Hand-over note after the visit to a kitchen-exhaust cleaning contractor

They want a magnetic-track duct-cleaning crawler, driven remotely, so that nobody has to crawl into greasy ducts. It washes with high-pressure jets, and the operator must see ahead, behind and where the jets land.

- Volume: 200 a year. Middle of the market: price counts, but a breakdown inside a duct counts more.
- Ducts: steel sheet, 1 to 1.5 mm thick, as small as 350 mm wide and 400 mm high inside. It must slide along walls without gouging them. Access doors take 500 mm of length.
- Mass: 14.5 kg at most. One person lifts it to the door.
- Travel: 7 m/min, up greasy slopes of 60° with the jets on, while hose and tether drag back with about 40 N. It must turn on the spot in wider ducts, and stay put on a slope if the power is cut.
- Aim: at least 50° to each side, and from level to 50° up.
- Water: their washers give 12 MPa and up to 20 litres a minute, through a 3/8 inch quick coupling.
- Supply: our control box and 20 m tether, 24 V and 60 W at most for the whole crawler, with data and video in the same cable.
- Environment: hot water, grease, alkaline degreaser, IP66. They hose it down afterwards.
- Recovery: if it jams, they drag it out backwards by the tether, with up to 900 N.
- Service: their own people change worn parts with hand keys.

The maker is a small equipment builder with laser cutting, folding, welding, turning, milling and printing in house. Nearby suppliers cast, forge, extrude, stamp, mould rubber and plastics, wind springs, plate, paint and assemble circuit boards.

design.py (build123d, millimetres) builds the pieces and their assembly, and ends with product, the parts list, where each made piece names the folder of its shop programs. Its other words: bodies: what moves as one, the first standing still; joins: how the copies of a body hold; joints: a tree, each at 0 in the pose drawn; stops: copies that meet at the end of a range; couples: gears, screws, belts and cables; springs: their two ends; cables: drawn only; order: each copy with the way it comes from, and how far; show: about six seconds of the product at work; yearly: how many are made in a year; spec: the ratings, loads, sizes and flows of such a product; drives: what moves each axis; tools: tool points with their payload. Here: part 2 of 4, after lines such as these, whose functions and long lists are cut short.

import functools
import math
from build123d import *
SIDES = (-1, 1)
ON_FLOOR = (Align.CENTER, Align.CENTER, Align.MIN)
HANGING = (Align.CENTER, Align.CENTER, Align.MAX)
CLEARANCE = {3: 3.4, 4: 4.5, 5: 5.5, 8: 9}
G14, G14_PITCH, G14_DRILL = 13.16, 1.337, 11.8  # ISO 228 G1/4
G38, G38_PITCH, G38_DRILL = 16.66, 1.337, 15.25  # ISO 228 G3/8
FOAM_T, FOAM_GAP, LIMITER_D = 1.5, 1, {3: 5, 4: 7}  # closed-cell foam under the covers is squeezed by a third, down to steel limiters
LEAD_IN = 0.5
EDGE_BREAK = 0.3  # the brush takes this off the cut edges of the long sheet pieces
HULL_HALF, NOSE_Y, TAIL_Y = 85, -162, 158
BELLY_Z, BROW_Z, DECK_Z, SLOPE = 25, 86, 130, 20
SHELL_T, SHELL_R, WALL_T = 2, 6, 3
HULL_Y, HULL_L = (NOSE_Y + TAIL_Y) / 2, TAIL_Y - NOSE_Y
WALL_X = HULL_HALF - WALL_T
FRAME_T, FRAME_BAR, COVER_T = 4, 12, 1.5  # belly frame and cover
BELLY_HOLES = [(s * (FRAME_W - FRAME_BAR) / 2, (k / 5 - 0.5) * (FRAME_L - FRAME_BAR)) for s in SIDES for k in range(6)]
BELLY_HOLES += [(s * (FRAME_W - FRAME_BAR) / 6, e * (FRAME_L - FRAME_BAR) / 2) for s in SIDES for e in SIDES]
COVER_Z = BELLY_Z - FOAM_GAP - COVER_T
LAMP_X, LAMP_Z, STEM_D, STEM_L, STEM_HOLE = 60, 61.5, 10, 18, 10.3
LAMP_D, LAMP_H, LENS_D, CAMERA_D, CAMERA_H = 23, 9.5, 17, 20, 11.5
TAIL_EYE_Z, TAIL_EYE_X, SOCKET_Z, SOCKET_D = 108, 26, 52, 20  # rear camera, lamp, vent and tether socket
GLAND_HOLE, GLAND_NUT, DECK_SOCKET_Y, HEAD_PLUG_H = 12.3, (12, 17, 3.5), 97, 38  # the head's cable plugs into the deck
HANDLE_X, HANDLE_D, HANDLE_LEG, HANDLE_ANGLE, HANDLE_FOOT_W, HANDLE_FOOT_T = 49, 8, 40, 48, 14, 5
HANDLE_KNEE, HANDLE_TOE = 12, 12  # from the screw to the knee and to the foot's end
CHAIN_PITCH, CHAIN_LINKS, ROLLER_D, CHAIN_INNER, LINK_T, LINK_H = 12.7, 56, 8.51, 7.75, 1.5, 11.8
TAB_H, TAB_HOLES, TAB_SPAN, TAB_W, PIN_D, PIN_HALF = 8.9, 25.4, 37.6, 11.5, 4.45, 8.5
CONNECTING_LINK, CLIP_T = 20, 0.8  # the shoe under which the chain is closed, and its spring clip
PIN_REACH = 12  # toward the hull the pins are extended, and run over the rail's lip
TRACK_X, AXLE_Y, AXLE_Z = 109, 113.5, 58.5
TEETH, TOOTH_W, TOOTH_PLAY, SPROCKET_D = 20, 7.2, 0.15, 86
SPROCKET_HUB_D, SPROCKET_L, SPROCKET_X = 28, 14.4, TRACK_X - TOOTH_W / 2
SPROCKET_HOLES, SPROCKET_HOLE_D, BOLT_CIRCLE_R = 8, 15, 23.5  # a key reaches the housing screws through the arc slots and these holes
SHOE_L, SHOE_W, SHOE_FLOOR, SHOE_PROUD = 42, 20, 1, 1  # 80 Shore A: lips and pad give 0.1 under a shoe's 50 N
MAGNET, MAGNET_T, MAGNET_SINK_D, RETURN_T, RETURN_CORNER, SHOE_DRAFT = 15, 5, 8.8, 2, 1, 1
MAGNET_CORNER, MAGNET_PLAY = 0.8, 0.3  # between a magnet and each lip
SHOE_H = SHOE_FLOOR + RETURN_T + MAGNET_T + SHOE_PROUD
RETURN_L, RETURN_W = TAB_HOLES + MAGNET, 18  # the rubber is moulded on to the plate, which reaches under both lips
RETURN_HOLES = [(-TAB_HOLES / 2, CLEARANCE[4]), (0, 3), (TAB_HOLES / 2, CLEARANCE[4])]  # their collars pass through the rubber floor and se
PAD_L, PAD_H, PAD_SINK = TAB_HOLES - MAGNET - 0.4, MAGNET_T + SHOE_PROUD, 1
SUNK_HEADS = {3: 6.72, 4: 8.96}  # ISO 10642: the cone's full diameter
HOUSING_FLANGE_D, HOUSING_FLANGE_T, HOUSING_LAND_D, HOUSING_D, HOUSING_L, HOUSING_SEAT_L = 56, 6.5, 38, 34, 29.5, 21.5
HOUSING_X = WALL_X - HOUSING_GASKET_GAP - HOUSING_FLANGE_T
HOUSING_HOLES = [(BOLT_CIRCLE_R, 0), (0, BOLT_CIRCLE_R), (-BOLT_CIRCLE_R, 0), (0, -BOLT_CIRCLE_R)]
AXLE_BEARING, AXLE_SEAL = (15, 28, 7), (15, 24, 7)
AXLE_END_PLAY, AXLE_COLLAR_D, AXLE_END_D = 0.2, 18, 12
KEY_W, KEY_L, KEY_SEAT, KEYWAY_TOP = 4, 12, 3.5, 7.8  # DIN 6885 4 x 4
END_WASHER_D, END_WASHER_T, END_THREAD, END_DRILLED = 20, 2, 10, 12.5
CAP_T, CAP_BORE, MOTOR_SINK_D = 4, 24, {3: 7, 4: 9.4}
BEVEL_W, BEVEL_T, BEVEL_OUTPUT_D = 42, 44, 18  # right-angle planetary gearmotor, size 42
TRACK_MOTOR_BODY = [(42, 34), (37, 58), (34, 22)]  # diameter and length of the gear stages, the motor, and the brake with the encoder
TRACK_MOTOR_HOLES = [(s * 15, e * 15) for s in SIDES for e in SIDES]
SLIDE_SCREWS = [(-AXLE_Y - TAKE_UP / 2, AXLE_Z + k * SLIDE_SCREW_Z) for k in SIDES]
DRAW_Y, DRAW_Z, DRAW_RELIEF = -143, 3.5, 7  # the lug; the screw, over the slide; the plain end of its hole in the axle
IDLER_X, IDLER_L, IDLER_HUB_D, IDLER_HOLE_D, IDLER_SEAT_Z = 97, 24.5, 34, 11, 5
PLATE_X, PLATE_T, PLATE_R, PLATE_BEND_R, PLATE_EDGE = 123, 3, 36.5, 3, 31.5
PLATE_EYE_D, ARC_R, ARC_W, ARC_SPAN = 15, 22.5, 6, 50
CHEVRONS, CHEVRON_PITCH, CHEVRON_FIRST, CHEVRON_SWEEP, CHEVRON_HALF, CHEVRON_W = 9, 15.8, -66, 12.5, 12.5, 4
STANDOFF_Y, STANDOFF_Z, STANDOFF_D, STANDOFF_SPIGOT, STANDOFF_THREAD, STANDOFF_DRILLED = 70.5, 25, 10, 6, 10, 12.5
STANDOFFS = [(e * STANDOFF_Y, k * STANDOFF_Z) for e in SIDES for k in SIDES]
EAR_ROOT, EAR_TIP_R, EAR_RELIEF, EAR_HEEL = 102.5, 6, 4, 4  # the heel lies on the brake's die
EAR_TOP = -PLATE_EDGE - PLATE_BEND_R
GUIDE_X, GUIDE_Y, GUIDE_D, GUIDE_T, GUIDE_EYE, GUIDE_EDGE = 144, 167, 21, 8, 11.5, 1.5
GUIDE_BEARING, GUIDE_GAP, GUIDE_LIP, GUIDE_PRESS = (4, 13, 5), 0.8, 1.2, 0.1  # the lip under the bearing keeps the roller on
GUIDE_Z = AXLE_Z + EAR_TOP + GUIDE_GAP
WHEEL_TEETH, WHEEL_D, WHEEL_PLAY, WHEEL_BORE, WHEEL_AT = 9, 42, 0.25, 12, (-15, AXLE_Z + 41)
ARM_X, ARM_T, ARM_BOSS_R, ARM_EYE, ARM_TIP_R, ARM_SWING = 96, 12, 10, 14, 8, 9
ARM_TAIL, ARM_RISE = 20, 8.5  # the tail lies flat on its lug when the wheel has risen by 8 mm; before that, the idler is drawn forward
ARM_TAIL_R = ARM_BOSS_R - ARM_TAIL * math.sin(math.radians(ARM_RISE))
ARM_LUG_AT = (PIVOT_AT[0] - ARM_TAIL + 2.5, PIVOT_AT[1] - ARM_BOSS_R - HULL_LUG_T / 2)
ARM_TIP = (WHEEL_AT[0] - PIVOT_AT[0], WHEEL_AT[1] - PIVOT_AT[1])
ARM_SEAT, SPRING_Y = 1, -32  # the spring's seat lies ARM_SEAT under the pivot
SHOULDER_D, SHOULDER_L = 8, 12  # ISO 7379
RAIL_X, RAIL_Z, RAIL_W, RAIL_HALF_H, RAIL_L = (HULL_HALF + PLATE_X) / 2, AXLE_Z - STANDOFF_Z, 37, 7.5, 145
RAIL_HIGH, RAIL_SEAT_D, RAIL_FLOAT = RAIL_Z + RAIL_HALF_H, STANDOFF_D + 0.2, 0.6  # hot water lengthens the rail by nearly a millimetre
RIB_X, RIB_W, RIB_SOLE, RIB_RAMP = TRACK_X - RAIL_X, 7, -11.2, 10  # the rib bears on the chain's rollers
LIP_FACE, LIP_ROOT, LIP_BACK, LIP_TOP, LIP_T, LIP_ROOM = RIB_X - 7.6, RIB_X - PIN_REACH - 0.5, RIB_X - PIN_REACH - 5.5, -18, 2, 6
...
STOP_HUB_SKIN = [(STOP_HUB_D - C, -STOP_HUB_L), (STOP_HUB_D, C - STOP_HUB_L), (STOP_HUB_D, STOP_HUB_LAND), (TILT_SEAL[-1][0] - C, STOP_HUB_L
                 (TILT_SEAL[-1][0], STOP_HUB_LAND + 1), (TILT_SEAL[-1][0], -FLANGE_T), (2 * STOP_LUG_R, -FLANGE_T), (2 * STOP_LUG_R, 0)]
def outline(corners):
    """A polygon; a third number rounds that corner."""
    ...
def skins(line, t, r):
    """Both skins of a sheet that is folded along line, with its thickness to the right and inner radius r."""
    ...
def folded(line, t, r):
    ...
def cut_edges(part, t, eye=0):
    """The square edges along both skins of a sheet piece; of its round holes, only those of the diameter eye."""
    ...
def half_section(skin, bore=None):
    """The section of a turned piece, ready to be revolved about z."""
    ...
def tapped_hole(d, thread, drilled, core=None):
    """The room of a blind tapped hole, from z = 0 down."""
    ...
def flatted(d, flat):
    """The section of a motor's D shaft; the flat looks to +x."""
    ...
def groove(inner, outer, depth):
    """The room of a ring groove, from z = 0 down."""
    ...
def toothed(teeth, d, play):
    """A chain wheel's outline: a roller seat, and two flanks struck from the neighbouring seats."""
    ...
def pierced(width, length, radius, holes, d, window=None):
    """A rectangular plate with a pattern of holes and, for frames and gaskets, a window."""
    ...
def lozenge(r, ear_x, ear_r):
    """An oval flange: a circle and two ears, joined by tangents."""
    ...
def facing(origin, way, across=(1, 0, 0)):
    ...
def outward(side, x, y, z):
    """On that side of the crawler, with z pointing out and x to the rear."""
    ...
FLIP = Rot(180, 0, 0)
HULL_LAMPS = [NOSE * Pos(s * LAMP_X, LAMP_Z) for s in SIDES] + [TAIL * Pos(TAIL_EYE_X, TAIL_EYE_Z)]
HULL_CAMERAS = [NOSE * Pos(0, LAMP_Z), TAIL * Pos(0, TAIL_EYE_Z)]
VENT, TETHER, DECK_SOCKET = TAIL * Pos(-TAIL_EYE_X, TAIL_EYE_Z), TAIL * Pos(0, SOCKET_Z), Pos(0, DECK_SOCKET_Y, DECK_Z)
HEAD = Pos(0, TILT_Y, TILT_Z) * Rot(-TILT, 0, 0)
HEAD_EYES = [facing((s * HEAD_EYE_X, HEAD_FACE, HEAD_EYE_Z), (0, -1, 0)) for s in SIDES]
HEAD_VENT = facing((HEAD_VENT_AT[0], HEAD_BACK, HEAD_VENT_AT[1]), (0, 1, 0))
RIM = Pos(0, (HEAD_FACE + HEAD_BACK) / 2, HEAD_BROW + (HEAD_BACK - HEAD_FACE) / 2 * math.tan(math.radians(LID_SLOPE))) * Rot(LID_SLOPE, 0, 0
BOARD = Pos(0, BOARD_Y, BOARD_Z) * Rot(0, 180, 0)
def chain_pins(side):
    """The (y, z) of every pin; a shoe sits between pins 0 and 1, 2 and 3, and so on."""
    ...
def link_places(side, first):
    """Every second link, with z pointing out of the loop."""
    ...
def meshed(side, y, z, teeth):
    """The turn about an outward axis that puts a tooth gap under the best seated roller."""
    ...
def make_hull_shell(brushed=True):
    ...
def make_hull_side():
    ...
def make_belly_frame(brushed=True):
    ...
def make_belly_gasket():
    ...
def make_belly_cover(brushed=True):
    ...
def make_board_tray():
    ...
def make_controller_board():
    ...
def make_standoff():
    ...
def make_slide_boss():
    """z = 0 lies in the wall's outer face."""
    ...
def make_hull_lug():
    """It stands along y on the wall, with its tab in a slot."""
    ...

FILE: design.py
def make_sprocket():
    with BuildPart() as sprocket:
        revolve(half_section(SPROCKET_SKIN, SPROCKET_BORE), Axis.Z)
        extrude(toothed(TEETH, SPROCKET_D, TOOTH_PLAY), SPROCKET_L, mode=Mode.INTERSECT)
        with PolarLocations(BOLT_CIRCLE_R, SPROCKET_HOLES):
            Hole(SPROCKET_HOLE_D / 2, SPROCKET_L)
        Box(KEYWAY_TOP, KEY_W, SPROCKET_L, align=(Align.MIN, Align.CENTER, Align.MIN), mode=Mode.SUBTRACT)
    return sprocket.part


def make_end_washer():
    with BuildPart() as washer:
        Cylinder(END_WASHER_D / 2, END_WASHER_T, align=ON_FLOOR)
        Hole(CLEARANCE[4] / 2)
    return washer.part


# ---------------------------------------------------------------- shoes, tensioners, side plates

def make_shoe_rubber():
    lean, inner = (SHOE_H - SHOE_FLOOR) * math.tan(math.radians(SHOE_DRAFT)), MAGNET / 2 + MAGNET_PLAY
    lip = [(inner, SHOE_FLOOR), (inner, SHOE_FLOOR + RETURN_T), (inner + lean, SHOE_H), (SHOE_W / 2 - lean, SHOE_H, 0.5), (SHOE_W / 2, 0)]
    with BuildPart() as rubber:
        extrude(Plane.YZ * outline(lip + [(-y, *rest) for y, *rest in lip[::-1]]), SHOE_L / 2, both=True)
        with BuildSketch(Plane.XY.offset(SHOE_FLOOR)):
            RectangleRounded(RETURN_L, RETURN_W, RETURN_CORNER)
        extrude(amount=RETURN_T, mode=Mode.SUBTRACT)
        for x, d in RETURN_HOLES:
            with Locations((x, 0)):
                Hole((d + RETURN_T) / 2, SHOE_H)
    return rubber.part


def make_return_plate():
    with BuildPart() as plate:
        with BuildSketch():
            RectangleRounded(RETURN_L, RETURN_W, RETURN_CORNER)
        extrude(amount=RETURN_T)
        for x, d in RETURN_HOLES:
            with Locations((x, 0)):
                Cylinder((d + RETURN_T) / 2, SHOE_FLOOR, align=HANGING)
                Hole(d / 2)
    return plate.part


def make_shoe_pad():
    with BuildPart() as pad:
        with BuildSketch():
            Rectangle(PAD_L, MAGNET)
        extrude(amount=PAD_H, taper=SHOE_DRAFT)
        with Locations((0, 0, PAD_H - PAD_SINK)):
            CounterSinkHole(CLEARANCE[3] / 2, SUNK_HEADS[3] / 2, counter_sink_angle=90)
    return pad.part


def arm_sketch():
    tip = Vector(ARM_TIP)
    up = tip.normalized().rotate(Axis.Z, 90 - math.degrees(math.asin((ARM_BOSS_R - ARM_TIP_R) / tip.length)))
    under = Vector(1, 0).rotate(Axis.Z, -60) * ARM_BOSS_R
    cheek = tip + Vector(1, 0).rotate(Axis.Z, -45) * ARM_TIP_R
    flank = Vector(0, 1).rotate(Axis.Z, math.degrees(math.asin((ARM_BOSS_R - ARM_TAIL_R) / ARM_TAIL)))
    tail = [(flank.X * ARM_BOSS_R, flank.Y * ARM_BOSS_R), (flank.X * ARM_TAIL_R - ARM_TAIL, flank.Y * ARM_TAIL_R)]
    with BuildSketch() as sketch:
        add(outline([tuple(up * ARM_BOSS_R)[:2], tuple(under)[:2], (under.X + (-ARM_SEAT - under.Y) * math.sqrt(3), -ARM_SEAT, 10),
                     (cheek.X - cheek.Y - ARM_SEAT, -ARM_SEAT, 3), tuple(cheek)[:2], tuple(tip + up * ARM_TIP_R)[:2]]))
        Polygon(tail + [(x, -y) for x, y in tail[::-1]], align=None)
        Circle(ARM_BOSS_R)
        with Locations(ARM_TIP):
            Circle(ARM_TIP_R)
        with Locations((-ARM_TAIL, 0)):
            Circle(ARM_TAIL_R)
    return sketch.sketch


def make_tension_arm():
    with BuildPart() as arm:
        extrude(arm_sketch(), ARM_T / 2, both=True)
        Hole(ARM_EYE / 2)
        with Locations(ARM_TIP):
            Hole(6 / 2)
    return arm.part


def make_pivot_bush():
    with BuildPart() as bush:
        revolve(half_section(PIVOT_SKIN, PIVOT_BORE), Axis.Z)
    return bush.part


def make_tension_wheel():
    with BuildPart() as wheel:
        revolve(half_section(WHEEL_SKIN, WHEEL_EYE), Axis.Z)
        extrude(toothed(WHEEL_TEETH, WHEEL_D, WHEEL_PLAY), TOOTH_W, mode=Mode.INTERSECT)
    return wheel.part


def make_wheel_bush():
    with BuildPart() as bush:
        revolve(half_section(WHEEL_BUSH_SKIN, WHEEL_BUSH_BORE), Axis.Z)
    return bush.part


def make_spring_post():
    with BuildPart() as post:
        revolve(half_section(POST_SKIN), Axis.Z)
    return post.part


def make_tension_spring():
    with BuildPart() as spring:
        Cylinder(SPRING_D / 2, SPRING_L, align=ON_FLOOR)
        Hole(SPRING_D / 2 - SPRING_WIRE)
    return spring.part


def both_ends(half):
    """An outline from its half at +y."""
    return outline(half + [(-y, z) for y, z in half[::-1]])


LIP_SOLE = LIP_TOP - LIP_T
RAIL_POSTS = [(ARM_X - RAIL_X, e * SPRING_Y, RAIL_HALF_H) for e in SIDES]  # a hole each way, so that one rail serves both sides
HORN_LINE = [(HORN_L / 2, LIP_SOLE), (HORN_L / 2, -RAIL_HALF_H + 2), (HORN_SHOULDER, RAIL_HALF_H)]
LIP_LINE = [(HORN_L / 2 - LIP_RAMP[0], LIP_TOP), (HORN_L / 2, LIP_TOP - LIP_RAMP[1])]


def make_chain_rail():
    """Its origin lies midway between the lower standoffs, and +x points out."""
    with BuildPart() as rail:
        Box(RAIL_W, RAIL_L, 2 * RAIL_HALF_H)
        extrude(Plane.YZ.offset(RIB_X) * both_ends([(RAIL_L / 2 - RIB_RAMP, RIB_SOLE), (RAIL_L / 2, -RAIL_HALF_H)]), RIB_W / 2, both=True)
        extrude(Plane.YZ.offset(LIP_FACE) * both_ends(HORN_LINE), LIP_FACE + RAIL_W / 2, dir=(-1, 0, 0))
        with Locations((LIP_BACK, 0, -RAIL_HALF_H)):
            Box(RAIL_W, HORN_L, -LIP_SOLE, align=(Align.MAX, Align.CENTER, Align.MAX), mode=Mode.SUBTRACT)
        extrude(Plane.YZ.offset(LIP_ROOT) * both_ends([*LIP_LINE, (HORN_L / 2, LIP_TOP + LIP_ROOM)]), LIP_FACE - LIP_ROOT, dir=(1, 0, 0), mode=Mode.SUBTRACT)
        with BuildSketch(Plane.YZ):
            with GridLocations(2 * STANDOFF_Y, 0, 2, 1):
                SlotCenterToCenter(2 * RAIL_FLOAT, RAIL_SEAT_D)
        extrude(amount=RAIL_W, both=True, mode=Mode.SUBTRACT)
        chamfer([edge for wire in rail.faces().sort_by(Axis.X)[0].inner_wires() for edge in wire.edges()], LEAD_IN)
        with Locations(RAIL_POSTS):
            Hole(POST_SPIGOT_D / 2, POST_SPIGOT_L + 1)
    return rail.part


def make_left_side_plate(brushed=True):
    ear_end = AXLE_Y + math.sqrt(PLATE_R ** 2 - PLATE_EDGE ** 2)
    fold_x, roller = PLATE_T + PLATE_BEND_R, Vector(GUIDE_X - PLATE_X, GUIDE_Y)
    rear, front = Vector(fold_x + EAR_HEEL, EAR_ROOT), Vector(fold_x + 1, ear_end)
    touch = lambda p, way: roller + ((p - roller).normalized() * EAR_TIP_R).rotate(Axis.Z, way * math.degrees(math.acos(EAR_TIP_R / (p - roller).length)))
    lean = math.degrees(math.atan2(CHEVRON_HALF, CHEVRON_SWEEP))
    with BuildPart() as ear:
        extrude(Plane.XZ.offset(-ear_end) * folded([(PLATE_T, -PLATE_EDGE + 1), (PLATE_T, EAR_TOP), (fold_x + 1, EAR_TOP)], PLATE_T, PLATE_BEND_R), ear_end - EAR_ROOT, dir=(0, -1, 0))
        with BuildSketch(Plane.XY.offset(EAR_TOP - PLATE_T)):
            Polygon((front.X, rear.Y), rear, touch(rear, 1), touch(front, -1), front, align=None)
            with Locations(roller):
                Circle(EAR_TIP_R)
                Circle(CLEARANCE[4] / 2, mode=Mode.SUBTRACT)
        extrude(amount=PLATE_T)
    with BuildPart() as plate:
        with BuildSketch(Plane.YZ):
            SlotCenterToCenter(2 * AXLE_Y, 2 * PLATE_R)
            with Locations((0, -PLATE_EDGE)):
                Rectangle(4 * AXLE_Y, PLATE_R, align=(Align.CENTER, Align.MAX), mode=Mode.SUBTRACT)
                with GridLocations(2 * EAR_ROOT - EAR_RELIEF, 0, 2, 1):
                    Circle(EAR_RELIEF / 2, mode=Mode.SUBTRACT)
            with Locations(STANDOFFS):
                Circle(CLEARANCE[4] / 2, mode=Mode.SUBTRACT)
            with GridLocations(2 * AXLE_Y, 0, 2, 1):
                Circle(PLATE_EYE_D / 2, mode=Mode.SUBTRACT)
                with PolarLocations(0, 4):
                    SlotArc(Edge.make_circle(ARC_R, start_angle=-ARC_SPAN / 2, end_angle=ARC_SPAN / 2), ARC_W, mode=Mode.SUBTRACT)
            for way in SIDES:
                with Locations([(CHEVRON_FIRST + k * CHEVRON_PITCH + CHEVRON_SWEEP / 2, way * CHEVRON_HALF / 2) for k in range(CHEVRONS)]):
                    SlotCenterToCenter(math.hypot(CHEVRON_SWEEP, CHEVRON_HALF), CHEVRON_W, rotation=way * lean, mode=Mode.SUBTRACT)
        extrude(amount=PLATE_T)
        add(ear.part)
        mirror(ear.part, Plane.XZ)
        if brushed:
            chamfer(cut_edges(plate.part, PLATE_T, PLATE_EYE_D), EDGE_BREAK)
    return plate.part


def make_right_side_plate(brushed=True):
    with BuildPart() as plate:
        mirror(make_left_side_plate(brushed), Plane.YZ)
    return plate.part


def make_guide_roller():
    with BuildPart() as roller:
        revolve(half_section(GUIDE_SKIN, GUIDE_BORE), Axis.Z)
    return roller.part


# ---------------------------------------------------------------- pan joint and yoke

def make_pan_housing():
    with BuildPart() as housing:
        extrude(lozenge(PAN_HOUSING_R, PAN_BOLT_X, PAN_EAR_R), -PAN_HOUSING_T)
        CounterBoreHole(PAN_THROAT_D / 2, PAN_BEARING[1] / 2, PAN_SEAT_DEPTH)
        CounterSinkHole(HOLDER_D / 2, HOLDER_D / 2 + LEAD_IN, HOLDER_T, 90)
        with Locations((0, 0, -HOLDER_T)):
            CounterSinkHole(PAN_THROAT_D / 2, PAN_BEARING[1] / 2 + LEAD_IN, counter_sink_angle=90)
        with Locations((0, 0, PAN_SENSOR_Z)):
            Box(PAN_POCKET_W, PAN_HOUSING_R, PAN_HOUSING_T, align=(Align.CENTER, Align.MIN, Align.MAX), mode=Mode.SUBTRACT)
        with Locations([Pos(x, y, PAN_SENSOR_Z) * FLIP for x, y in PAN_SENSOR_HOLES]):
            add(tapped_hole(3, PAN_SENSOR_THREAD, PAN_SENSOR_DRILLED), mode=Mode.SUBTRACT)
        with GridLocations(2 * PAN_BOLT_X, 0, 2, 1):
            add(tapped_hole(8, PAN_BOLT_THREAD, PAN_BOLT_DRILLED, 6.8), mode=Mode.SUBTRACT)
        with Locations([Pos(x, y, -PAN_HOUSING_T) * FLIP for x, y in PAN_PLATE_HOLES]):
            add(tapped_hole(4, PAN_PLATE_THREAD, PAN_PLATE_DRILLED), mode=Mode.SUBTRACT)
    return housing.part


def make_seal_holder():
    with BuildPart() as holder:
        revolve(half_section(HOLDER_SKIN, HOLDER_SEAT), Axis.Z)
        add(groove(*PAN_GROOVE), mode=Mode.SUBTRACT)
    return holder.part

def make_magnet_carrier():
    with BuildPart() as carrier:
        revolve(half_section(CARRIER_SKIN), Axis.Z)
        extrude(flatted(CARRIER_SEAT[0] + SOCKET_PLAY, CARRIER_SEAT[1] + SOCKET_PLAY / 2), -CARRIER_L, mode=Mode.SUBTRACT)
    return carrier.part


def make_pan_motor_plate():
    flank = Vector(PAN_BEARING[0], LUG_W / 2).rotate(Axis.Z, PAN_STOP)
    with BuildSketch() as swing:
        Polygon((-LUG_W / 2 / math.sin(math.radians(PAN_STOP)), 0), (flank.X, -flank.Y), (2 * PAN_BEARING[0], 0), flank, align=None)
        Circle(PAN_BEARING[0] / 2 + 0.5, mode=Mode.INTERSECT)
        Circle(SLEEVE_D / 2 + 0.5)
    with BuildPart() as plate:
        with BuildSketch():
            with Locations((0, (GEARBOX_FRONT - GEARBOX_BACK) / 2)):
                RectangleRounded(GEARBOX_W + 4, GEARBOX_BACK + GEARBOX_FRONT, 4)
            RectangleRounded(2 * PAN_PLATE_HOLES[-1][0] + 12, 2 * PAN_PLATE_HOLES[-1][1] + 12, 4)
            add(swing.sketch, mode=Mode.SUBTRACT)
            with Locations(PAN_PLATE_HOLES):
                Circle(CLEARANCE[4] / 2, mode=Mode.SUBTRACT)
        extrude(amount=PAN_PLATE_T)
        with Locations([(y, -x, PAN_PLATE_T) for x, y in GEARBOX_HOLES]):
            CounterSinkHole(CLEARANCE[4] / 2, MOTOR_SINK_D[4] / 2, counter_sink_angle=90)
    return plate.part


HUB_HOLES = [(HUB_SCREW_R * math.cos(k * math.tau / HUB_SCREWS), HUB_SCREW_R * math.sin(k * math.tau / HUB_SCREWS)) for k in range(HUB_SCREWS)]
TILT_HUB_HOLES = [(s * TILT_SCREW_PITCH / 2, e * TILT_SCREW_PITCH / 2) for s in SIDES for e in SIDES]


def make_pan_hub():
    with BuildPart() as hub:
        revolve(half_section(HUB_SKIN), Axis.Z)
        with Locations((0, 0, HUB_GROOVE_Z)):
            add(groove(*PAN_CIRCLIP[:2], PAN_CIRCLIP[2] + CIRCLIP_PLAY), mode=Mode.SUBTRACT)
        with BuildSketch(Plane.XY.offset(-HUB_L)):
            Circle(PAN_BEARING[0])
            Rectangle(PAN_BEARING[0], LUG_W, align=(Align.MIN, Align.CENTER), mode=Mode.SUBTRACT)
        extrude(amount=LUG_H, mode=Mode.SUBTRACT)
        with Locations((-HUB_FLAT, 0, HUB_FLAT_Z)):
            Box(PAN_BEARING[0], PAN_BEARING[0], HUB_L, align=(Align.MAX, Align.CENTER, Align.MAX), mode=Mode.SUBTRACT)
        with Locations((0, 0, -HUB_L)):
            Hole(SLIP_BORE / 2, SLEEVE_L)
        with Locations(HUB_HOLES):
            add(tapped_hole(4, HUB_THREAD, HUB_DRILLED), mode=Mode.SUBTRACT)
    return hub.part


def make_slip_sleeve():
    with BuildPart() as sleeve:
        revolve(half_section(SLEEVE_SKIN), Axis.Z)
        extrude(flatted(MOTOR_SHAFT[0] + SOCKET_PLAY, MOTOR_SHAFT[1] + SOCKET_PLAY / 2), SLEEVE_L, mode=Mode.SUBTRACT)
    return sleeve.part


def make_pan_spacer():
    with BuildPart() as spacer:
        revolve(half_section(PAN_SPACER_SKIN, PAN_SPACER_BORE), Axis.Z)
    return spacer.part


def make_inner_spacer():
    """Between the pan bearings' inner rings; its rim keeps it centred in the outer spacer until the hub is in."""
    with BuildPart() as spacer:
        revolve(half_section(INNER_SPACER_SKIN, INNER_SPACER_BORE), Axis.Z)
    return spacer.part


def make_yoke():
    foot = CHEEK[0][1]
    with BuildSketch() as window:
        add(outline(CHEEK_WINDOW))
        with Locations((TILT_Y, TILT_Z)):
            Circle(CHEEK_WEB_R, mode=Mode.SUBTRACT)
        fillet(window.vertices().sort_by(Axis.Y)[-2:], 2)
    with BuildPart() as yoke:
        extrude(Plane.XZ * folded([(YOKE_HALF, foot + 1), (YOKE_HALF, YOKE_Z), (-YOKE_HALF, YOKE_Z), (-YOKE_HALF, foot + 1)], YOKE_T, YOKE_T), YOKE_END, both=True)
        with BuildSketch(Plane.YZ.offset(-YOKE_HALF), Plane.YZ.offset(TILT_HUB_X)):
            add(outline([(y, z + (z == foot), *r) for y, z, *r in CHEEK]))
            add(window.sketch, mode=Mode.SUBTRACT)
            with Locations([(TILT_Y + y, TILT_Z + z) for y, z in TILT_HUB_HOLES]):
                Circle(CLEARANCE[4] / 2, mode=Mode.SUBTRACT)
        extrude(amount=YOKE_T)
        with Locations(Plane.YZ * Pos(CHEEK_SCREW)):
            Hole(CHEEK_SCREW_D / 2, 2 * YOKE_HALF)
        with Locations((0, 0, YOKE_Z)):
            Hole(HUB_PILOT_D / 2 + 0.1, YOKE_T)
            with Locations(HUB_HOLES):
                Hole(CLEARANCE[4] / 2, YOKE_T)
    return yoke.part


def make_tilt_hub():
    with BuildPart() as hub:
        revolve(half_section(TILT_HUB_SKIN), Axis.Z)
        with Locations((0, 0, -TILT_HUB_L)):
            Hole(SLIP_BORE / 2, SLEEVE_L)
        with Locations(TILT_HUB_HOLES):
            Hole(4 / 2, FLANGE_T)
    return hub.part


def stop_flange():
    with BuildSketch() as sketch:
        Circle(FLANGE_D / 2)
        Rectangle(STOP_LUG_R - LEAD_IN, STOP_LUG_W, -STOP_LUG_ANGLE, align=(Align.MIN, Align.CENTER))
        fillet([v for v in sketch.vertices() if abs(Vector(v).length - FLANGE_D / 2) < 0.01 and v.Y > 1], 3.5)
    return sketch.sketch


def make_stop_hub():
    with BuildPart() as hub:
        revolve(half_section(STOP_HUB_SKIN), Axis.Z)
        extrude(stop_flange(), -STOP_HUB_L, mode=Mode.INTERSECT)
        with Locations((0, 0, -BLOCK_REACH)):
            add(groove(*TILT_CIRCLIP[:2], TILT_CIRCLIP[2] + CIRCLIP_PLAY), mode=Mode.SUBTRACT)
        with Locations((0, 0, -STOP_HUB_L)):
            Hole((TILT_MAGNET[0] + GLUE_PLAY) / 2, TILT_MAGNET[1])
        with Locations(TILT_HUB_HOLES):
            Hole(4 / 2, FLANGE_T)
    return hub.part


# ---------------------------------------------------------------- head

def make_head_shell():
    with BuildPart() as shell:
        extrude(Plane.YZ * folded(HEAD_LINE, HEAD_T, HEAD_T), HEAD_HALF, both=True)
        with Locations(HEAD_EYES):
            Hole(STEM_HOLE / 2, HEAD_T + 1)
        with Locations(HEAD_VENT):
            Hole(GLAND_HOLE / 2, HEAD_T + 1)
    return shell.part


def make_head_side():
    with BuildPart() as side:
        with BuildSketch(Plane.YZ):
            add(outline(skins(HEAD_LINE, HEAD_T, HEAD_T)[1]))
            Circle(HEAD_AXLE_HOLE / 2, mode=Mode.SUBTRACT)
            with Locations(BLOCK_SCREWS):
                Circle(CLEARANCE[4] / 2, mode=Mode.SUBTRACT)
        extrude(amount=HEAD_WALL_T / 2, both=True)
    return side.part


RIM_WINDOW = (2 * (HEAD_INNER - RIM_BAR), RIM_L - 2 * RIM_BAR)


def make_head_rim():
    with BuildPart() as rim:
        extrude(pierced(2 * HEAD_INNER, RIM_L, 1, LID_HOLES, 3, RIM_WINDOW), RIM_T)
    return rim.part


def make_lid_gasket():
    with BuildPart() as gasket:
        extrude(pierced(2 * HEAD_HALF, LID_L, 1, LID_HOLES, LIMITER_D[3], [side - 3 for side in RIM_WINDOW]), FOAM_T)
    return gasket.part


def make_head_lid():
    with BuildPart() as lid:
        extrude(pierced(2 * HEAD_HALF, LID_L, 1, LID_HOLES, CLEARANCE[3]), LID_T)
        with Locations(LID_GLAND):
            Hole(GLAND_HOLE / 2)
    return lid.part


def on_side(side, points):
    """The head's (y, z), seen from that side with z pointing out."""
    return [(y, side * z, *rest) for y, z, *rest in points]


def block_sketch(side):
    return outline(on_side(side, BLOCK[::side]))


def seal_depth(side):
    """How far the floor of a tilt seal's seat lies from the block's inner face."""
    return TILT_BEARING[side][2] + TILT_SEAL_GAP + TILT_SEAL[side][2]


def tilt_block(side):
    """Carries a tilt bearing and its seal; z = 0 is the face toward the head's wall."""
    bearing, seal = TILT_BEARING[side], TILT_SEAL[side]
    with BuildPart() as block:
        extrude(block_sketch(side), BLOCK_T, dir=(0, 0, -1))
        with Locations(Pos(0, 0, -BLOCK_T) * FLIP):
            CounterBoreHole((seal[0] + BLOCK_THROAT_PLAY) / 2, seal[1] / 2, seal_depth(side))
            CounterSinkHole(bearing[1] / 2, bearing[1] / 2 + LEAD_IN, bearing[2], 90)
        add(groove(*TILT_GROOVE), mode=Mode.SUBTRACT)
        with Locations(on_side(side, BLOCK_SCREWS)):
            Hole(CLEARANCE[4] / 2)
    return block.part


def make_left_tilt_block():
    return tilt_block(1)


def make_right_tilt_block():
    return tilt_block(-1)


def tilt_plate(side, sinks):
    """Keeps the bearing in its block; z = 0 is the face toward the block."""
    with BuildPart() as plate:
        extrude(outline(on_side(side, TILT_PLATE[::side])), TILT_PLATE_T[side], dir=(0, 0, -1))
        Hole(TILT_PLATE_BORE[side] / 2)
        with Locations(on_side(side, BLOCK_SCREWS)):
            Hole(4 / 2)
        with Locations(sinks):
            CounterSinkHole(CLEARANCE[3] / 2, MOTOR_SINK_D[3] / 2, counter_sink_angle=90)
    return plate.part


def make_tilt_motor_plate():
    return tilt_plate(1, TILT_MOTOR_HOLES)


def make_sensor_plate():
    return tilt_plate(-1, TILT_SENSOR_HOLES + JUNCTION_HOLES)


LANCE_REACH = LANCE_X - HEAD_HALF


def lance_sketch(web):
    """The sleeve's hexagon, with or without the web that ties it to the head."""
    with BuildSketch() as sketch:
        RegularPolygon(LANCE_AF / 2, 6, major_radius=False)
        if web:
            Rectangle(LANCE_REACH, LANCE_AF, align=(Align.MAX, Align.CENTER))
    return sketch.sketch


def make_lance_holder():
    corner = LANCE_FACE_D + 2 * LANCE_CHAMFER
    with BuildPart() as holder:
        extrude(lance_sketch(False), LANCE_L)
        revolve(half_section([(LANCE_FACE_D, 0), (corner, LANCE_CHAMFER), (corner, LANCE_L - LANCE_CHAMFER), (LANCE_FACE_D, LANCE_L)]), Axis.Z, mode=Mode.INTERSECT)
        extrude(Plane.XY.offset(LANCE_WEB[0]) * lance_sketch(True), LANCE_WEB[1] - LANCE_WEB[0])
        with Locations(Pos(0, 0, LANCE_L), FLIP):
            add(tapped_hole(G14, LANCE_THREAD, LANCE_L, G14_DRILL), mode=Mode.SUBTRACT)
    return holder.part


# ---------------------------------------------------------------- manifold

def make_manifold_bracket():
    t, bend = BRACKET_T, 2 * BRACKET_T
    fold_z, fold_y, foot_half = DECK_Z + bend + t, BRACKET_Y - bend - t, BRACKET_HALF - bend - t
    with BuildPart() as bracket:
        extrude(Plane.XY.offset(fold_z) * folded([(-BRACKET_HALF, fold_y), (-BRACKET_HALF, BRACKET_Y), (BRACKET_HALF, BRACKET_Y), (BRACKET_HALF, fold_y)], t, t), BRACKET_TOP - fold_z, dir=(0, 0, 1))
        extrude(Plane.YZ * folded([(BRACKET_Y, fold_z), (BRACKET_Y, DECK_Z), (BRACKET_TOE, DECK_Z)], t, t), foot_half, both=True)
        with BuildSketch(Plane.YZ.offset(-BRACKET_HALF), Plane.YZ.offset(BRACKET_HALF - t)):
            Polygon((BRACKET_TOE, DECK_Z), (fold_y, DECK_Z), (fold_y, BRACKET_TOP), (BRACKET_Y - BRACKET_CREST, BRACKET_TOP), (BRACKET_TOE, DECK_Z + BRACKET_TOE_H), align=None)
        extrude(amount=t)
        with Locations([facing((s * PORT_X, BRACKET_Y, PORT_Z), (0, 1, 0)) for s in SIDES]):
            Hole((SPIGOT_D + SPIGOT_PLAY) / 2, t)
    return bracket.part


def splitter_sketch(front=SPIGOT_L):
    flank = [(SPLITTER_HALF, front), (SPLITTER_HALF, SPLITTER_CHEEK, 5), (SPLITTER_TAIL, SPLITTER_NECK, 9), (SPLITTER_TAIL, SPLITTER_L)]
    return outline(flank + [(-x, *rest) for x, *rest in flank[::-1]])


BRANCHES = [(Vector(s * (PORT_X + BRANCH_OFFSET), 0, 0), Vector(0, 1, 0).rotate(Axis.Z, s * BRANCH_ANGLE)) for s in SIDES]


def make_splitter():
    with BuildPart() as splitter:
        extrude(splitter_sketch(), SPLITTER_T / 2, both=True)
        with Locations([facing((s * PORT_X, 0, 0), (0, -1, 0)) for s in SIDES]):
            Cylinder(SPIGOT_D / 2, SPIGOT_L, align=HANGING)
            add(tapped_hole(G14, PORT_THREAD, PORT_DRILLED, G14_DRILL), mode=Mode.SUBTRACT)
        with Locations(facing((0, SPLITTER_L, 0), (0, 1, 0))):
            add(tapped_hole(G38, INLET_THREAD, INLET_DRILLED, G38_DRILL), mode=Mode.SUBTRACT)
            with Locations((0, 0, -INLET_DRILLED)):  # the drill's point
                Cone(0, G38_DRILL / 2, 0.3 * G38_DRILL, align=HANGING, mode=Mode.SUBTRACT)
        with Locations([facing(start, way, (0, 0, 1)) for start, way in BRANCHES]):
            Cylinder(BRANCH_D / 2, BRANCH_L, align=ON_FLOOR, mode=Mode.SUBTRACT)
    return splitter.part


# ---------------------------------------------------------------- bought parts

def ring(bore, d, height):
    with BuildPart() as part:
        Cylinder(d / 2, height, align=ON_FLOOR)
        Hole(bore / 2)
    return part.part


def hexagon(af, z0, z1):
    """A hexagon with turned corners."""
    corner, edge = af / math.cos(math.pi / 6) + 0.02, 0.06 * af
    with BuildPart() as part:
        with BuildSketch(Plane.XY.offset(z0)):
            RegularPolygon(af / 2, 6, major_radius=False)
        extrude(amount=z1 - z0)
        revolve(half_section([(af - 0.1, z0), (corner, z0 + edge), (corner, z1 - edge), (af - 0.1, z1)]), Axis.Z, mode=Mode.INTERSECT)
    return part.part


def screw(d, length, head, recess, size):
    """A screw from its head's outline; recess: "hex" or "cross"."""
    top = head[-1][1]
    with BuildPart() as part:
        revolve(half_section([(0.78 * d, -length), (d, 0.12 * d - length), *head]), Axis.Z)
        with BuildSketch(Plane.XY.offset(top)):
            if recess == "hex":
                RegularPolygon(size / 2, 6, major_radius=False)
            else:
                Rectangle(size, 0.2 * size)
                Rectangle(0.2 * size, size)
        extrude(amount=-0.4 * d, mode=Mode.SUBTRACT)
    return part.part


def cap_screw(d, length):
    head = {4: 7, 5: 8.5}[d]
    return screw(d, length, [(d, 0), (head, 0), (head, 0.9 * d), (0.9 * head, d)], "hex", {4: 3, 5: 4}[d])


def button_screw(d, length):
    return screw(d, length, [(d, 0), (1.9 * d, 0), (1.9 * d, 0.25 * d, 0.3 * d), (0.8 * d, 0.55 * d)], "hex", {3: 2, 4: 2.5}[d])


def pan_screw(d, length):
    return screw(d, length, [(d, 0), (1.87 * d, 0), (1.87 * d, 0.55 * d, 0.4 * d), (1.1 * d, 0.76 * d)], "cross", d)


def sunk_screw(d, length):
    head = SUNK_HEADS[d]
    return screw(d, length, [(d, (d - head) / 2), (head, 0)], "hex", {3: 2, 4: 2.5}[d])


def make_shoulder_screw():
    return screw(6, 11, [(6, 0), (SHOULDER_D, 0), (SHOULDER_D, SHOULDER_L), (13, SHOULDER_L), (13, SHOULDER_L + 5), (12, SHOULDER_L + 5.5)], "hex", 4)


def make_pan_bolt():
    with BuildPart() as bolt:
        add(hexagon(13, 0, 5.3))
        Cylinder(8 / 2, 16, align=HANGING)
    return bolt.part


def nut(d, af, height, collar=0):
    with BuildPart() as part:
        add(hexagon(af, 0, height))
        if collar:
            revolve(half_section([(0.94 * af, height), (0.8 * af, height + collar)]), Axis.Z)
        Hole(d / 2)
    return part.part


def bearing(bore, d, width):
    """Inner ring, and outer ring with its balls and seals."""
    step, rim = bore + 0.32 * (d - bore), d - 0.25 * (d - bore)
    with BuildPart() as outer:
        revolve(half_section([(d, 0), (d, width)], [(rim, 0), (rim, 0.3), (step + 0.1, 0.3), (step + 0.1, width - 0.3), (rim, width - 0.3), (rim, width)]), Axis.Z)
    return ring(bore, step, width), outer.part


def lip_seal(bore, d, width):
    """Its open side, at z = width, looks to the water."""
    with BuildPart() as seal:
        revolve(half_section([(d, 0), (d, width)], [(bore + 1, 0), (bore, width / 2), (bore, width - 1.5), (bore + 2.4, width - 1.5), (bore + 2.4, 1.5), (d - 2.4, 1.5), (d - 2.4, width)]), Axis.Z)
    return seal.part


def end_cover(d, width):
    """A rubber-coated cup that shuts a bore; it is open at z = 0."""
    with BuildPart() as cover:
        revolve(half_section([(d, 0), (d, width, 0.5)], [(d - 2.4, 0), (d - 2.4, width - 1.5), (0, width - 1.5), (0, width)]), Axis.Z)
    return cover.part


def make_key():
    with BuildPart() as key:
        with BuildSketch(Plane.YZ):
            SlotOverall(KEY_L, KEY_W, rotation=90)
        extrude(amount=KEY_W)
    return key.part


def circlip(bore, d, t):
    with BuildPart() as clip:
        Cylinder(d / 2, t, align=ON_FLOOR)
        Hole(bore / 2)
        Box(d, d / 12, 2 * t, align=(Align.MIN, Align.CENTER, Align.CENTER), mode=Mode.SUBTRACT)
    return clip.part


def o_ring(bore, cord):
    with BuildPart() as seal:
        Torus((bore + cord) / 2, cord / 2)
    return seal.part


def tolerance_ring(length):
    """It lies at the far end of its sleeve."""
    return up(SLEEVE_L - length) * ring(SLEEVE_D - SLIP_PRESS, SLIP_BORE + SLIP_PRESS, length)


def make_magnet():
    with BuildPart() as magnet:
        Box(MAGNET, MAGNET, MAGNET_T, align=ON_FLOOR)
        fillet(magnet.edges().filter_by(Axis.Z), MAGNET_CORNER)
        with Locations((0, 0, MAGNET_T)):
            CounterSinkHole(CLEARANCE[4] / 2, MAGNET_SINK_D / 2, counter_sink_angle=90)
    return magnet.part


def make_chain(side):
    inner_x, outer_x = CHAIN_INNER / 2, CHAIN_INNER / 2 + LINK_T + 0.15
    with BuildSketch() as eight:
        with GridLocations(CHAIN_PITCH, 0, 2, 1):
            Circle(LINK_H / 2)
        Rectangle(CHAIN_PITCH, 0.7 * LINK_H)
    with BuildPart() as inner:
        for x in (inner_x, -inner_x - LINK_T):
            extrude(Plane.YZ.offset(x) * eight.sketch, LINK_T)
    with BuildPart() as outer:
        extrude(Plane.YZ.offset(outer_x) * eight.sketch, LINK_T)
        extrude(Plane.XZ * outline([(outer_x, 0), (outer_x + LINK_T, 0), (outer_x + LINK_T, TAB_H - LINK_T), (TAB_SPAN / 2, TAB_H - LINK_T), (TAB_SPAN / 2, TAB_H), (outer_x, TAB_H, LINK_T)]), TAB_W / 2, both=True)
        with Locations((TAB_HOLES / 2, 0, TAB_H)):
            Hole(CLEARANCE[4] / 2, LINK_T)
        mirror(about=Plane.YZ)
    with BuildPart() as roller:
        Cylinder(ROLLER_D / 2, CHAIN_INNER - 0.3, rotation=(0, 90, 0))
        with Locations((side * (PIN_HALF - PIN_REACH) / 2, 0, 0)):
            Cylinder(PIN_D / 2, PIN_HALF + PIN_REACH, rotation=(0, 90, 0))
    with BuildPart() as clip:  # of the connecting link
        with BuildSketch(Plane.YZ.offset(side * (outer_x + LINK_T))):
            SlotCenterToCenter(CHAIN_PITCH + 2, ROLLER_D)
            with Locations((2, 0)):
                Rectangle(CHAIN_PITCH + ROLLER_D, PIN_D - 1.5, mode=Mode.SUBTRACT)
        extrude(amount=side * CLIP_T)
    with BuildPart() as chain:
        add([Pos(0, p.X, p.Y) * roller.part for p in chain_pins(side)] + [at * link.part for first, link in enumerate((outer, inner)) for at in link_places(side, first)])
        add(link_places(side, 0)[CONNECTING_LINK] * clip.part)
    return chain.part


def gearmotor(back, front, width, thick, can_d, can_l, can_y, shaft, holes, thread):
    """Case and output of a worm gearmotor; its mounting face is z = 0, and the motor points to -x."""
    with BuildPart() as case:
        with BuildSketch():
            with Locations(((back - front) / 2, 0)):
                RectangleRounded(back + front, width, 4)
        extrude(amount=-thick)
        with BuildSketch(Plane.YZ.offset(-front)):
            with Locations((can_y, -max(thick, can_d + 0.4) / 2)):
                Circle(can_d / 2)
        extrude(amount=-can_l)
        chamfer(case.edges().sort_by(Axis.X)[0], 1.5)
        Hole(shaft[0] / 2 + 0.03, thick - 4)
        with Locations(holes):
            Hole(thread / 2, 8)
    with BuildPart() as output:
        extrude(flatted(*shaft[:2]), shaft[2])
        Cylinder(shaft[0] / 2, thick - 4.1, align=HANGING)
    return case.part, output.part


def make_track_motor():
    """Its mounting face is z = 0, and the motor points to -x."""
    with BuildPart() as case:
        with BuildSketch():
            RectangleRounded(BEVEL_W, BEVEL_W, 3)
        extrude(amount=-BEVEL_T)
        start = BEVEL_W / 2
        for d, length in TRACK_MOTOR_BODY:
            with Locations((-start - length / 2, 0, -BEVEL_T / 2)):
                Cylinder(d / 2, length, rotation=(0, 90, 0))
            start += length
        Hole(BEVEL_OUTPUT_D / 2 + 0.03, BEVEL_T - 4)
        with Locations(TRACK_MOTOR_HOLES):
            Hole(4 / 2, 8)
    return case.part


def make_track_motor_output():
    with BuildPart() as output:
        Cylinder(BEVEL_OUTPUT_D / 2, BEVEL_T - 4.1, align=HANGING)
        CounterSinkHole(AXLE_END_D / 2, AXLE_END_D / 2 + LEAD_IN, counter_sink_angle=90)
        Box(KEYWAY_TOP, KEY_W, BEVEL_T, align=(Align.MIN, Align.CENTER, Align.MAX), mode=Mode.SUBTRACT)
    return output.part


def make_lamp():
    with BuildPart() as lamp:
        revolve(half_section([(STEM_D, -STEM_L), (STEM_D, 0), (LAMP_D - 1, 0), (LAMP_D - 1, 3.5), (LAMP_D, 4), (LAMP_D, LAMP_H, 1.5), (LENS_D, LAMP_H), (LENS_D, LAMP_H - 3)]), Axis.Z)
        with Locations((0, 0, 3.5)):  # the seam under the bezel
            add(groove(LAMP_D - 2.5, LAMP_D, 1), mode=Mode.SUBTRACT)
    return lamp.part


def disc(d, height, edge=0.8):
    with BuildPart() as part:
        Cylinder(d / 2, height, align=ON_FLOOR)
        fillet(part.edges().sort_by(Axis.Z)[-1], edge)
    return part.part


def make_camera():
    with BuildPart() as camera:
        revolve(half_section([(STEM_D, -STEM_L), (STEM_D, 0), (CAMERA_D, 0), (CAMERA_D, 4, 6), (14, CAMERA_H, 1), (11.5, CAMERA_H), (11, CAMERA_H - 0.6), (8, CAMERA_H - 0.6), (8, CAMERA_H - 2)]), Axis.Z)
    return camera.part


def make_gland():
    with BuildPart() as gland:
        revolve(half_section([(12, -8), (12, 5.5), (16.7, 5.5), (16.7, 17), (12, 22)]), Axis.Z)
        add(hexagon(15, 0, 3.5))
        Hole(6.5 / 2)
    return gland.part


def make_vent():
    with BuildPart() as vent:
        add(hexagon(16, 0, 6))
        Cylinder(12 / 2, 10, align=HANGING)
    return vent.part


def make_tether_socket():
    with BuildPart() as socket:
        revolve(half_section([(16, -18), (16, -11), (SOCKET_D, -11), (SOCKET_D, 0), (26, 0), (26, 3), (21, 3), (21, 14), (17, 14), (17, 5)]), Axis.Z)
        with Locations((0, 0, 5)):
            with PolarLocations(6, 9):
                Cylinder(0.5, 6, align=ON_FLOOR)
            with PolarLocations(2.2, 3):
                Cylinder(0.75, 6, align=ON_FLOOR)
    return socket.part


def make_plug(ref):
    """A keyed JST header with its plug in it."""
    _, series, ways, _, _ = SOCKETS[ref]
    pitch, depth, height, _ = PLUG_SERIES[series]
    with BuildPart() as plug:
        Box((ways + 1) * pitch, depth, 0.7 * height, align=ON_FLOOR)
        Box(ways * pitch + 0.8, depth - 1.6, height, align=ON_FLOOR)
    return plug.part


def make_dump_resistor():
    """Aluminium-housed, size HS25; it lies along x on z = 0."""
    length, width, height = DUMP_BODY
    holes = [Vector(e * DUMP_PITCH / 2, 0).rotate(Axis.Z, DUMP_TURN) for e in SIDES]
    with BuildPart() as resistor:
        Box(*DUMP_BODY, align=ON_FLOOR)
        chamfer(resistor.edges().filter_by(Axis.X).group_by(Axis.Z)[-1], 2)
        with Locations((0, 0, height / 2)):
            Cylinder(1, DUMP_L, rotation=(0, 90, 0))
        with BuildSketch():
            with Locations(holes):
                RectangleRounded(length - 2 * holes[1].X, 8, 1)
                Circle(CLEARANCE[3] / 2, mode=Mode.SUBTRACT)
        extrude(amount=DUMP_FOOT_T)
    return resistor.part


def make_deck_socket():
    with BuildPart() as socket:
        revolve(half_section([(12, -10), (12, 13), (8.3, 13), (8.3, 5)]), Axis.Z)
        add(hexagon(17, 0, 3.5))
    return socket.part


def make_head_plug():
    """Its knurled nut screws on to the deck's socket, whose flange lies at z = 0."""
    with BuildPart() as plug:
        revolve(half_section([(12, 13), (12, 5), (14.5, 5), (14.5, 16), (12, 16), (13.5, 18), (13.5, 30, 3), (9, HEAD_PLUG_H)], [(0, 13), (0, HEAD_PLUG_H)]), Axis.Z)
        with Locations((0, 0, 13)):
            Cylinder(8.1 / 2, 7.5, align=HANGING)
    return plug.part


def module(size, y, holes, d):
    """A potted block that hangs under z = 0, with its middle at x = y."""
    with BuildPart() as block:
        with Locations((y, 0)):
            Box(*size, align=HANGING)
        with Locations(holes):
            Hole(d / 2)
    return block.part


def make_handle():
    """A cranked pull handle with flattened feet; its screws lie on the x axis."""
    knee = Vector(HANDLE_X, -HANDLE_KNEE, HANDLE_D / 2)
    grip = knee + Vector(0, -1, 0).rotate(Axis.X, -HANDLE_ANGLE) * HANDLE_LEG
    ankle, instep = Plane.XZ.offset(HANDLE_KNEE - 2.5), Plane.XZ.offset(HANDLE_KNEE - 6.5)
    with BuildPart() as foot:
        with BuildSketch():
            add(outline([(HANDLE_FOOT_W / 2, instep.origin.Y), *((s * HANDLE_FOOT_W / 2, HANDLE_TOE, HANDLE_FOOT_W / 2 - 1) for s in (1, -1)), (-HANDLE_FOOT_W / 2, instep.origin.Y)]))
        extrude(amount=HANDLE_FOOT_T)
        fillet(foot.edges().filter_by(Plane.XY).filter_by(lambda edge: edge.center().Y > 0), 1.5)
        with BuildSketch(instep):
            with Locations((0, HANDLE_FOOT_T / 2)):
                RectangleRounded(HANDLE_FOOT_W, HANDLE_FOOT_T, 1.5)
        with BuildSketch(ankle):
            with Locations((0, HANDLE_D / 2)):
                RectangleRounded(HANDLE_D, HANDLE_D, HANDLE_D / 2 - 0.2)
        loft()
    with BuildPart() as handle:
        with BuildLine() as rod:
            half = [Vector(HANDLE_X, ankle.origin.Y, knee.Z), knee, grip]
            FilletPolyline(*half, *(Vector(-p.X, p.Y, p.Z) for p in half[::-1]), radius=(5, 12, 12, 5))
        with BuildSketch(ankle):
            with Locations((HANDLE_X, HANDLE_D / 2)):
                Circle(HANDLE_D / 2)
        sweep(path=rod.wire())
        with GridLocations(2 * HANDLE_X, 0, 2, 1):
            add(foot.part)
        with GridLocations(2 * HANDLE_X, 0, 2, 1):
            Hole(CLEARANCE[5] / 2, HANDLE_D)
    return handle.part


def make_nozzle():
    with BuildPart() as nozzle:
        revolve(half_section([(G14, -11), (G14, 1), (14, 1), (14, 14), (15.5, 14), (15.5, NOZZLE_RING_Z), (NOZZLE_RING[0], NOZZLE_RING_Z), (NOZZLE_RING[0], NOZZLE_RING_Z + NOZZLE_RING[1]),
                              (16.8, NOZZLE_RING_Z + NOZZLE_RING[1]), (16.8, 36), (18, 36), (17, 42), (13.5, 46), (5, NOZZLE_L)]), Axis.Z)
        add(hexagon(LANCE_AF, 0, 7))
        add(hexagon(16, 9, 15))
        with BuildSketch(Plane.XY.offset(25)):  # knurl
            Polygon([Vector(9.1 - 0.45 * (k % 2), 0).rotate(Axis.Z, k * 6) for k in range(60)], align=None)
        extrude(amount=10.5)
        with Locations((0, 0, 39)):
            with PolarLocations(9.7, 4, 45):
                Box(4, 10, 10, align=ON_FLOOR, mode=Mode.SUBTRACT)
        with Locations(up(-11) * FLIP):
            CounterBoreHole(1.2 / 2, 6 / 2, NOZZLE_L + 8)
    return nozzle.part

def make_nipple():
    with BuildPart() as nipple:
        revolve(half_section([(G14, -NIPPLE_L), (G14, 0), (12, 0), (12, 8), (14, 8), (14, 18)]), Axis.Z)
        add(hexagon(17, 0, 6))
        Hole(7 / 2)
    return nipple.part


def make_hose_end(reach, rise):
    """Swivel nut, elbow and crimped ferrule; the hose leaves along x."""
    with BuildPart() as ferrule:
        revolve(half_section([(FERRULE_D, 0, 1.5), (FERRULE_D, FERRULE_L, 0.5)]), Axis.Z)
        with BuildSketch(Plane.XY.offset(4)):  # the marks of the eight crimping dies
            Circle(FERRULE_D)
            RegularPolygon(FERRULE_D / 2 - 0.3, 8, major_radius=False, mode=Mode.SUBTRACT)
        extrude(amount=FERRULE_L - 6, mode=Mode.SUBTRACT)
    with BuildPart() as end:
        with BuildLine() as way:
            FilletPolyline((0, 0, 8.5), (0, 0, reach), (rise + FERRULE_L, 0, reach), radius=11)
        with BuildSketch(Plane.XY.offset(8.5)):
            Circle(8 / 2)
        sweep(path=way.wire())
        add(hexagon(17, 0, 13))
        with Locations(facing((rise, 0, reach), (1, 0, 0), (0, 1, 0))):
            add(ferrule.part)
        Hole(14 / 2, 8.5)
        with BuildSketch(Plane.XY.offset(8.5)):
            Circle(5 / 2)
        sweep(path=way.wire(), mode=Mode.SUBTRACT)
    return end.part


def make_coupling():
    with BuildPart() as coupling:
        revolve(half_section([(G38, -11), (G38, 0), (21, 0), (21, 14), (27, 14, 1), (27, 22), (25.5, 23), (25.5, 27), (27, 28), (27, 34, 1), (23, 34), (23, 37), (27, 37, 1), (27, COUPLING_L, 2.5), (15, COUPLING_L)]), Axis.Z)
        add(hexagon(22, 0, 9))
        with Locations((0, 0, COUPLING_L)):
            CounterBoreHole(9 / 2, 14.2 / 2, 22)
    return coupling.part


# ---------------------------------------------------------------- places of the copies

CORNERS = [(s, e) for s in SIDES for e in SIDES]  # right front, right rear, left front, left rear
HOUSINGS = [outward(s, HOUSING_X, AXLE_Y, AXLE_Z) for s in SIDES]
AXLES = [at * meshed(s, AXLE_Y, AXLE_Z, TEETH) for at, s in zip(HOUSINGS, SIDES)]
SLIDES = [outward(s, HULL_HALF, -AXLE_Y, AXLE_Z) for s in SIDES]
IDLERS = [outward(s, IDLER_X, -AXLE_Y, AXLE_Z) * meshed(s, -AXLE_Y, AXLE_Z, TEETH) for s in SIDES]
IDLER_BEARINGS = [at * Pos(0, 0, IDLER_SEAT_Z + k * AXLE_BEARING[2]) for at in IDLERS for k in range(2)]
BOSSES = [outward(s, HULL_HALF, *at) for s in SIDES for at in SLIDE_SCREWS]
HULL_LUGS = [outward(s, HULL_HALF, *at) * Rot(0, 0, turn) * Rot(90, 0, 0) for s in SIDES for at, turn in (((DRAW_Y, AXLE_Z), 90), (ARM_LUG_AT, 0))]
DUMPS = [outward(s, WALL_X, DUMP_Y, AXLE_Z) * FLIP * Rot(0, 0, -DUMP_TURN) for s in SIDES]
DUMP_SEATS = [outward(s, HULL_HALF, *at) for s in SIDES for at in DUMP_SCREWS]
AXLE_BEARINGS = [at * Pos(0, 0, z) for at in HOUSINGS for z in (AXLE_END_PLAY, HOUSING_SEAT_L - AXLE_BEARING[2])]
HOUSING_SCREWS = [at * Pos(x, y, HULL_HALF - HOUSING_X) for at in HOUSINGS for x, y in HOUSING_HOLES]
TRACK_MOTORS, PAN_MOTOR_AT = [at * Pos(0, 0, -CAP_T) for at in HOUSINGS], Pos(0, 0, PAN_PLATE_Z) * Rot(0, 0, -90)
SHOES = [Pos(s * TRACK_X, 0, 0) * at * Pos(0, 0, TAB_H) for s in SIDES for at in link_places(s, 0)]
SHOE_HOLES = [at * Pos(s * TAB_HOLES / 2, 0, 0) for at in SHOES for s in SIDES]
OUTER_HOLES, INNER_HOLES = ([at * Pos(out * math.copysign(TAB_HOLES / 2, at.position.X), 0, 0) for at in SHOES] for out in (1, -1))
SHOE_SCREW_Z = SHOE_H - SHOE_PROUD - (MAGNET_SINK_D - SUNK_HEADS[4]) / 2
WHEELS = [outward(s, SPROCKET_X, *WHEEL_AT) * meshed(s, *WHEEL_AT, WHEEL_TEETH) for s in SIDES]
GUIDES = [Pos(s * GUIDE_X, e * GUIDE_Y, GUIDE_Z) for s, e in CORNERS]
PAN_BEARINGS = [Pos(0, 0, PAN_TOP - PAN_SEAT_DEPTH + z) for z in (0, PAN_BEARING[2] + PAN_SPACER_T)]
BLOCKS = [HEAD * outward(s, HEAD_INNER, 0, 0) for s in SIDES]
BLOCK_SCREW_SEATS = [HEAD * outward(s, HEAD_HALF, y, z) for s in SIDES for y, z in BLOCK_SCREWS]
TILT_PLATES = [at * Pos(0, 0, -BLOCK_T) for at in BLOCKS]
SENSOR_FACE, TILT_MOTOR_AT = (at * Pos(0, 0, -TILT_PLATE_T[s]) for at, s in zip(TILT_PLATES, SIDES))
PAN_SENSOR_AT, CARRIER = Pos(0, 0, PAN_TOP + PAN_SENSOR_Z), PAN_BEARINGS[0] * Rot(0, 0, 180)
TILT_HUBS = [outward(s, TILT_HUB_X, TILT_Y, TILT_Z) for s in SIDES]
SLEEVES = [Pos(0, 0, YOKE_Z - HUB_L), TILT_HUBS[1] * Pos(0, 0, -TILT_HUB_L)]
LID = HEAD * RIM * Pos(0, 0, FOAM_GAP)
BELLY_SEATS, LID_SEATS = [Pos(x, HULL_Y + y, COVER_Z) * FLIP for x, y in BELLY_HOLES], [LID * Pos(x, y, LID_T) for x, y in LID_HOLES]
LAMPS, CAMERAS = HULL_LAMPS + [HEAD * HEAD_EYES[0]], HULL_CAMERAS + [HEAD * HEAD_EYES[1]]
STEM_NUTS = [at * Pos(0, 0, -t) * FLIP for eyes in (LAMPS, CAMERAS) for at, t in zip(eyes, [SHELL_T] * (len(eyes) - 1) + [HEAD_T])]
GLAND, VENTS = LID * Pos(*LID_GLAND, LID_T), [VENT, HEAD * HEAD_VENT]
LANCES = [HEAD * facing((s * LANCE_X, LANCE_REAR, 0), (0, -1, 0), (s, 0, 0)) for s in SIDES]
NOZZLES = [at * Pos(0, 0, LANCE_L + SEAL_RING_T) for at in LANCES]
PORTS = [HEAD * facing((s * LANCE_X, LANCE_REAR, 0), (0, 1, 0), (0, 0, 1)) for s in SIDES] + [facing((s * PORT_X, SPLITTER_Y, PORT_Z), (0, -1, 0), (0, 0, 1)) for s in SIDES]
HOSE_ENDS = [at * Pos(0, 0, SEAL_RING_T + NIPPLE_NUT_Z) * Rot(0, 0, turn) for at, turn in zip(PORTS, [*LANCE_SWIVEL.values(), *(-MANIFOLD_SWIVEL[s] for s in SIDES)])]
INLET = facing((0, SPLITTER_Y + SPLITTER_L, PORT_Z), (0, 1, 0))
PLUGS = {ref: BOARD * Pos(*at, BOARD_T) * Rot(0, 0, turn) for ref, (*_, at, turn) in SOCKETS.items()}


def each(piece, places, step=Location()):
    return [at * step * piece for at in places]


def up(z):
    return Pos(0, 0, z)


if __name__ == "__main__":
    axle_inner, axle_outer = bearing(*AXLE_BEARING)
    pan_inner, pan_outer = bearing(*PAN_BEARING)
    (stop_inner, stop_outer), (tilt_inner, tilt_outer) = (bearing(*TILT_BEARING[s]) for s in SIDES)
    guide_inner, guide_outer = bearing(*GUIDE_BEARING)
    motor_case, motor_output = gearmotor(GEARBOX_BACK, GEARBOX_FRONT, GEARBOX_W, GEARBOX_T, CAN_D, CAN_L, 0, MOTOR_SHAFT, GEARBOX_HOLES, 4)
    tilt_case, tilt_output = gearmotor(*TILT_GEARBOX, TILT_CAN_D, TILT_CAN_L, -TILT_CAN_DROP, MOTOR_SHAFT, TILT_MOTOR_HOLES, 3)
    lock_nut, washer_m3, washer_m4 = nut(4, 7, 3.2, 1.8), ring(3.2, 6, 0.5), ring(4.2, 8, 1)
    assembly = Compound(children=[
        Location() * make_hull_shell(),  # Hull shell-1
        *each(make_hull_side(), [Pos(s * (HULL_HALF - WALL_T / 2), 0, 0) for s in SIDES]),  # Hull side
        *each(make_standoff(), [outward(s, HULL_HALF, y, AXLE_Z + z) for s in SIDES for y, z in STANDOFFS]),  # Standoff
        *each(make_slide_boss(), BOSSES),  # Slide boss
        *each(make_hull_lug(), HULL_LUGS),  # Hull lug
        Pos(0, HULL_Y, BELLY_Z) * make_belly_frame(),  # Belly frame-1
        Pos(0, HULL_Y, COVER_Z + COVER_T) * make_belly_gasket(),  # Belly gasket-1
        Pos(0, HULL_Y, COVER_Z) * make_belly_cover(),  # Belly cover-1
        *each(ring(4.3, LIMITER_D[4], FOAM_GAP), BELLY_SEATS, up(-COVER_T - FOAM_GAP)),  # Belly limiter
        *each(washer_m4, BELLY_SEATS),  # Belly washer
        *each(button_screw(4, 8), BELLY_SEATS, up(1)),  # Belly screw, thread lock
        Pos(0, BOARD_Y, TRAY_Z) * make_board_tray(),  # Board tray-1
        *each(ring(3, TRAY_POST_D, TRAY_POST), [BOARD * Pos(x, y, -TRAY_POST) for x, y in BOARD_HOLES]),  # Board post
        BOARD * make_controller_board(),  # Controller board-1
        *each(pan_screw(3, 6), [BOARD * Pos(x, y, BOARD_T) for x, y in BOARD_HOLES]),  # Board screw
        PLUGS["J1"] * make_plug("J1"),  # Power socket-1
        PLUGS["J2"] * make_plug("J2"),  # Data socket-1
        PLUGS["J3"] * make_plug("J3"),  # Right track socket-1
        PLUGS["J4"] * make_plug("J4"),  # Left track socket-1
        PLUGS["J5"] * make_plug("J5"),  # Pan socket-1
        PLUGS["J6"] * make_plug("J6"),  # Head socket-1
        PLUGS["J7"] * make_plug("J7"),  # Right lamp socket-1
        PLUGS["J8"] * make_plug("J8"),  # Left lamp socket-1
        PLUGS["J9"] * make_plug("J9"),  # Tail lamp socket-1
        PLUGS["J10"] * make_plug("J10"),  # Nose camera socket-1
        PLUGS["J11"] * make_plug("J11"),  # Tail camera socket-1
        PLUGS["J12"] * make_plug("J12"),  # Pan sensor socket-1
        PLUGS["J13"] * make_plug("J13"),  # Dump socket-1
        *each(make_dump_resistor(), DUMPS),  # Dump resistor
        *each(washer_m3, DUMP_SEATS),  # Resistor washer
        *each(button_screw(3, 12), DUMP_SEATS, up(0.5)),  # Resistor screw, thread sealant
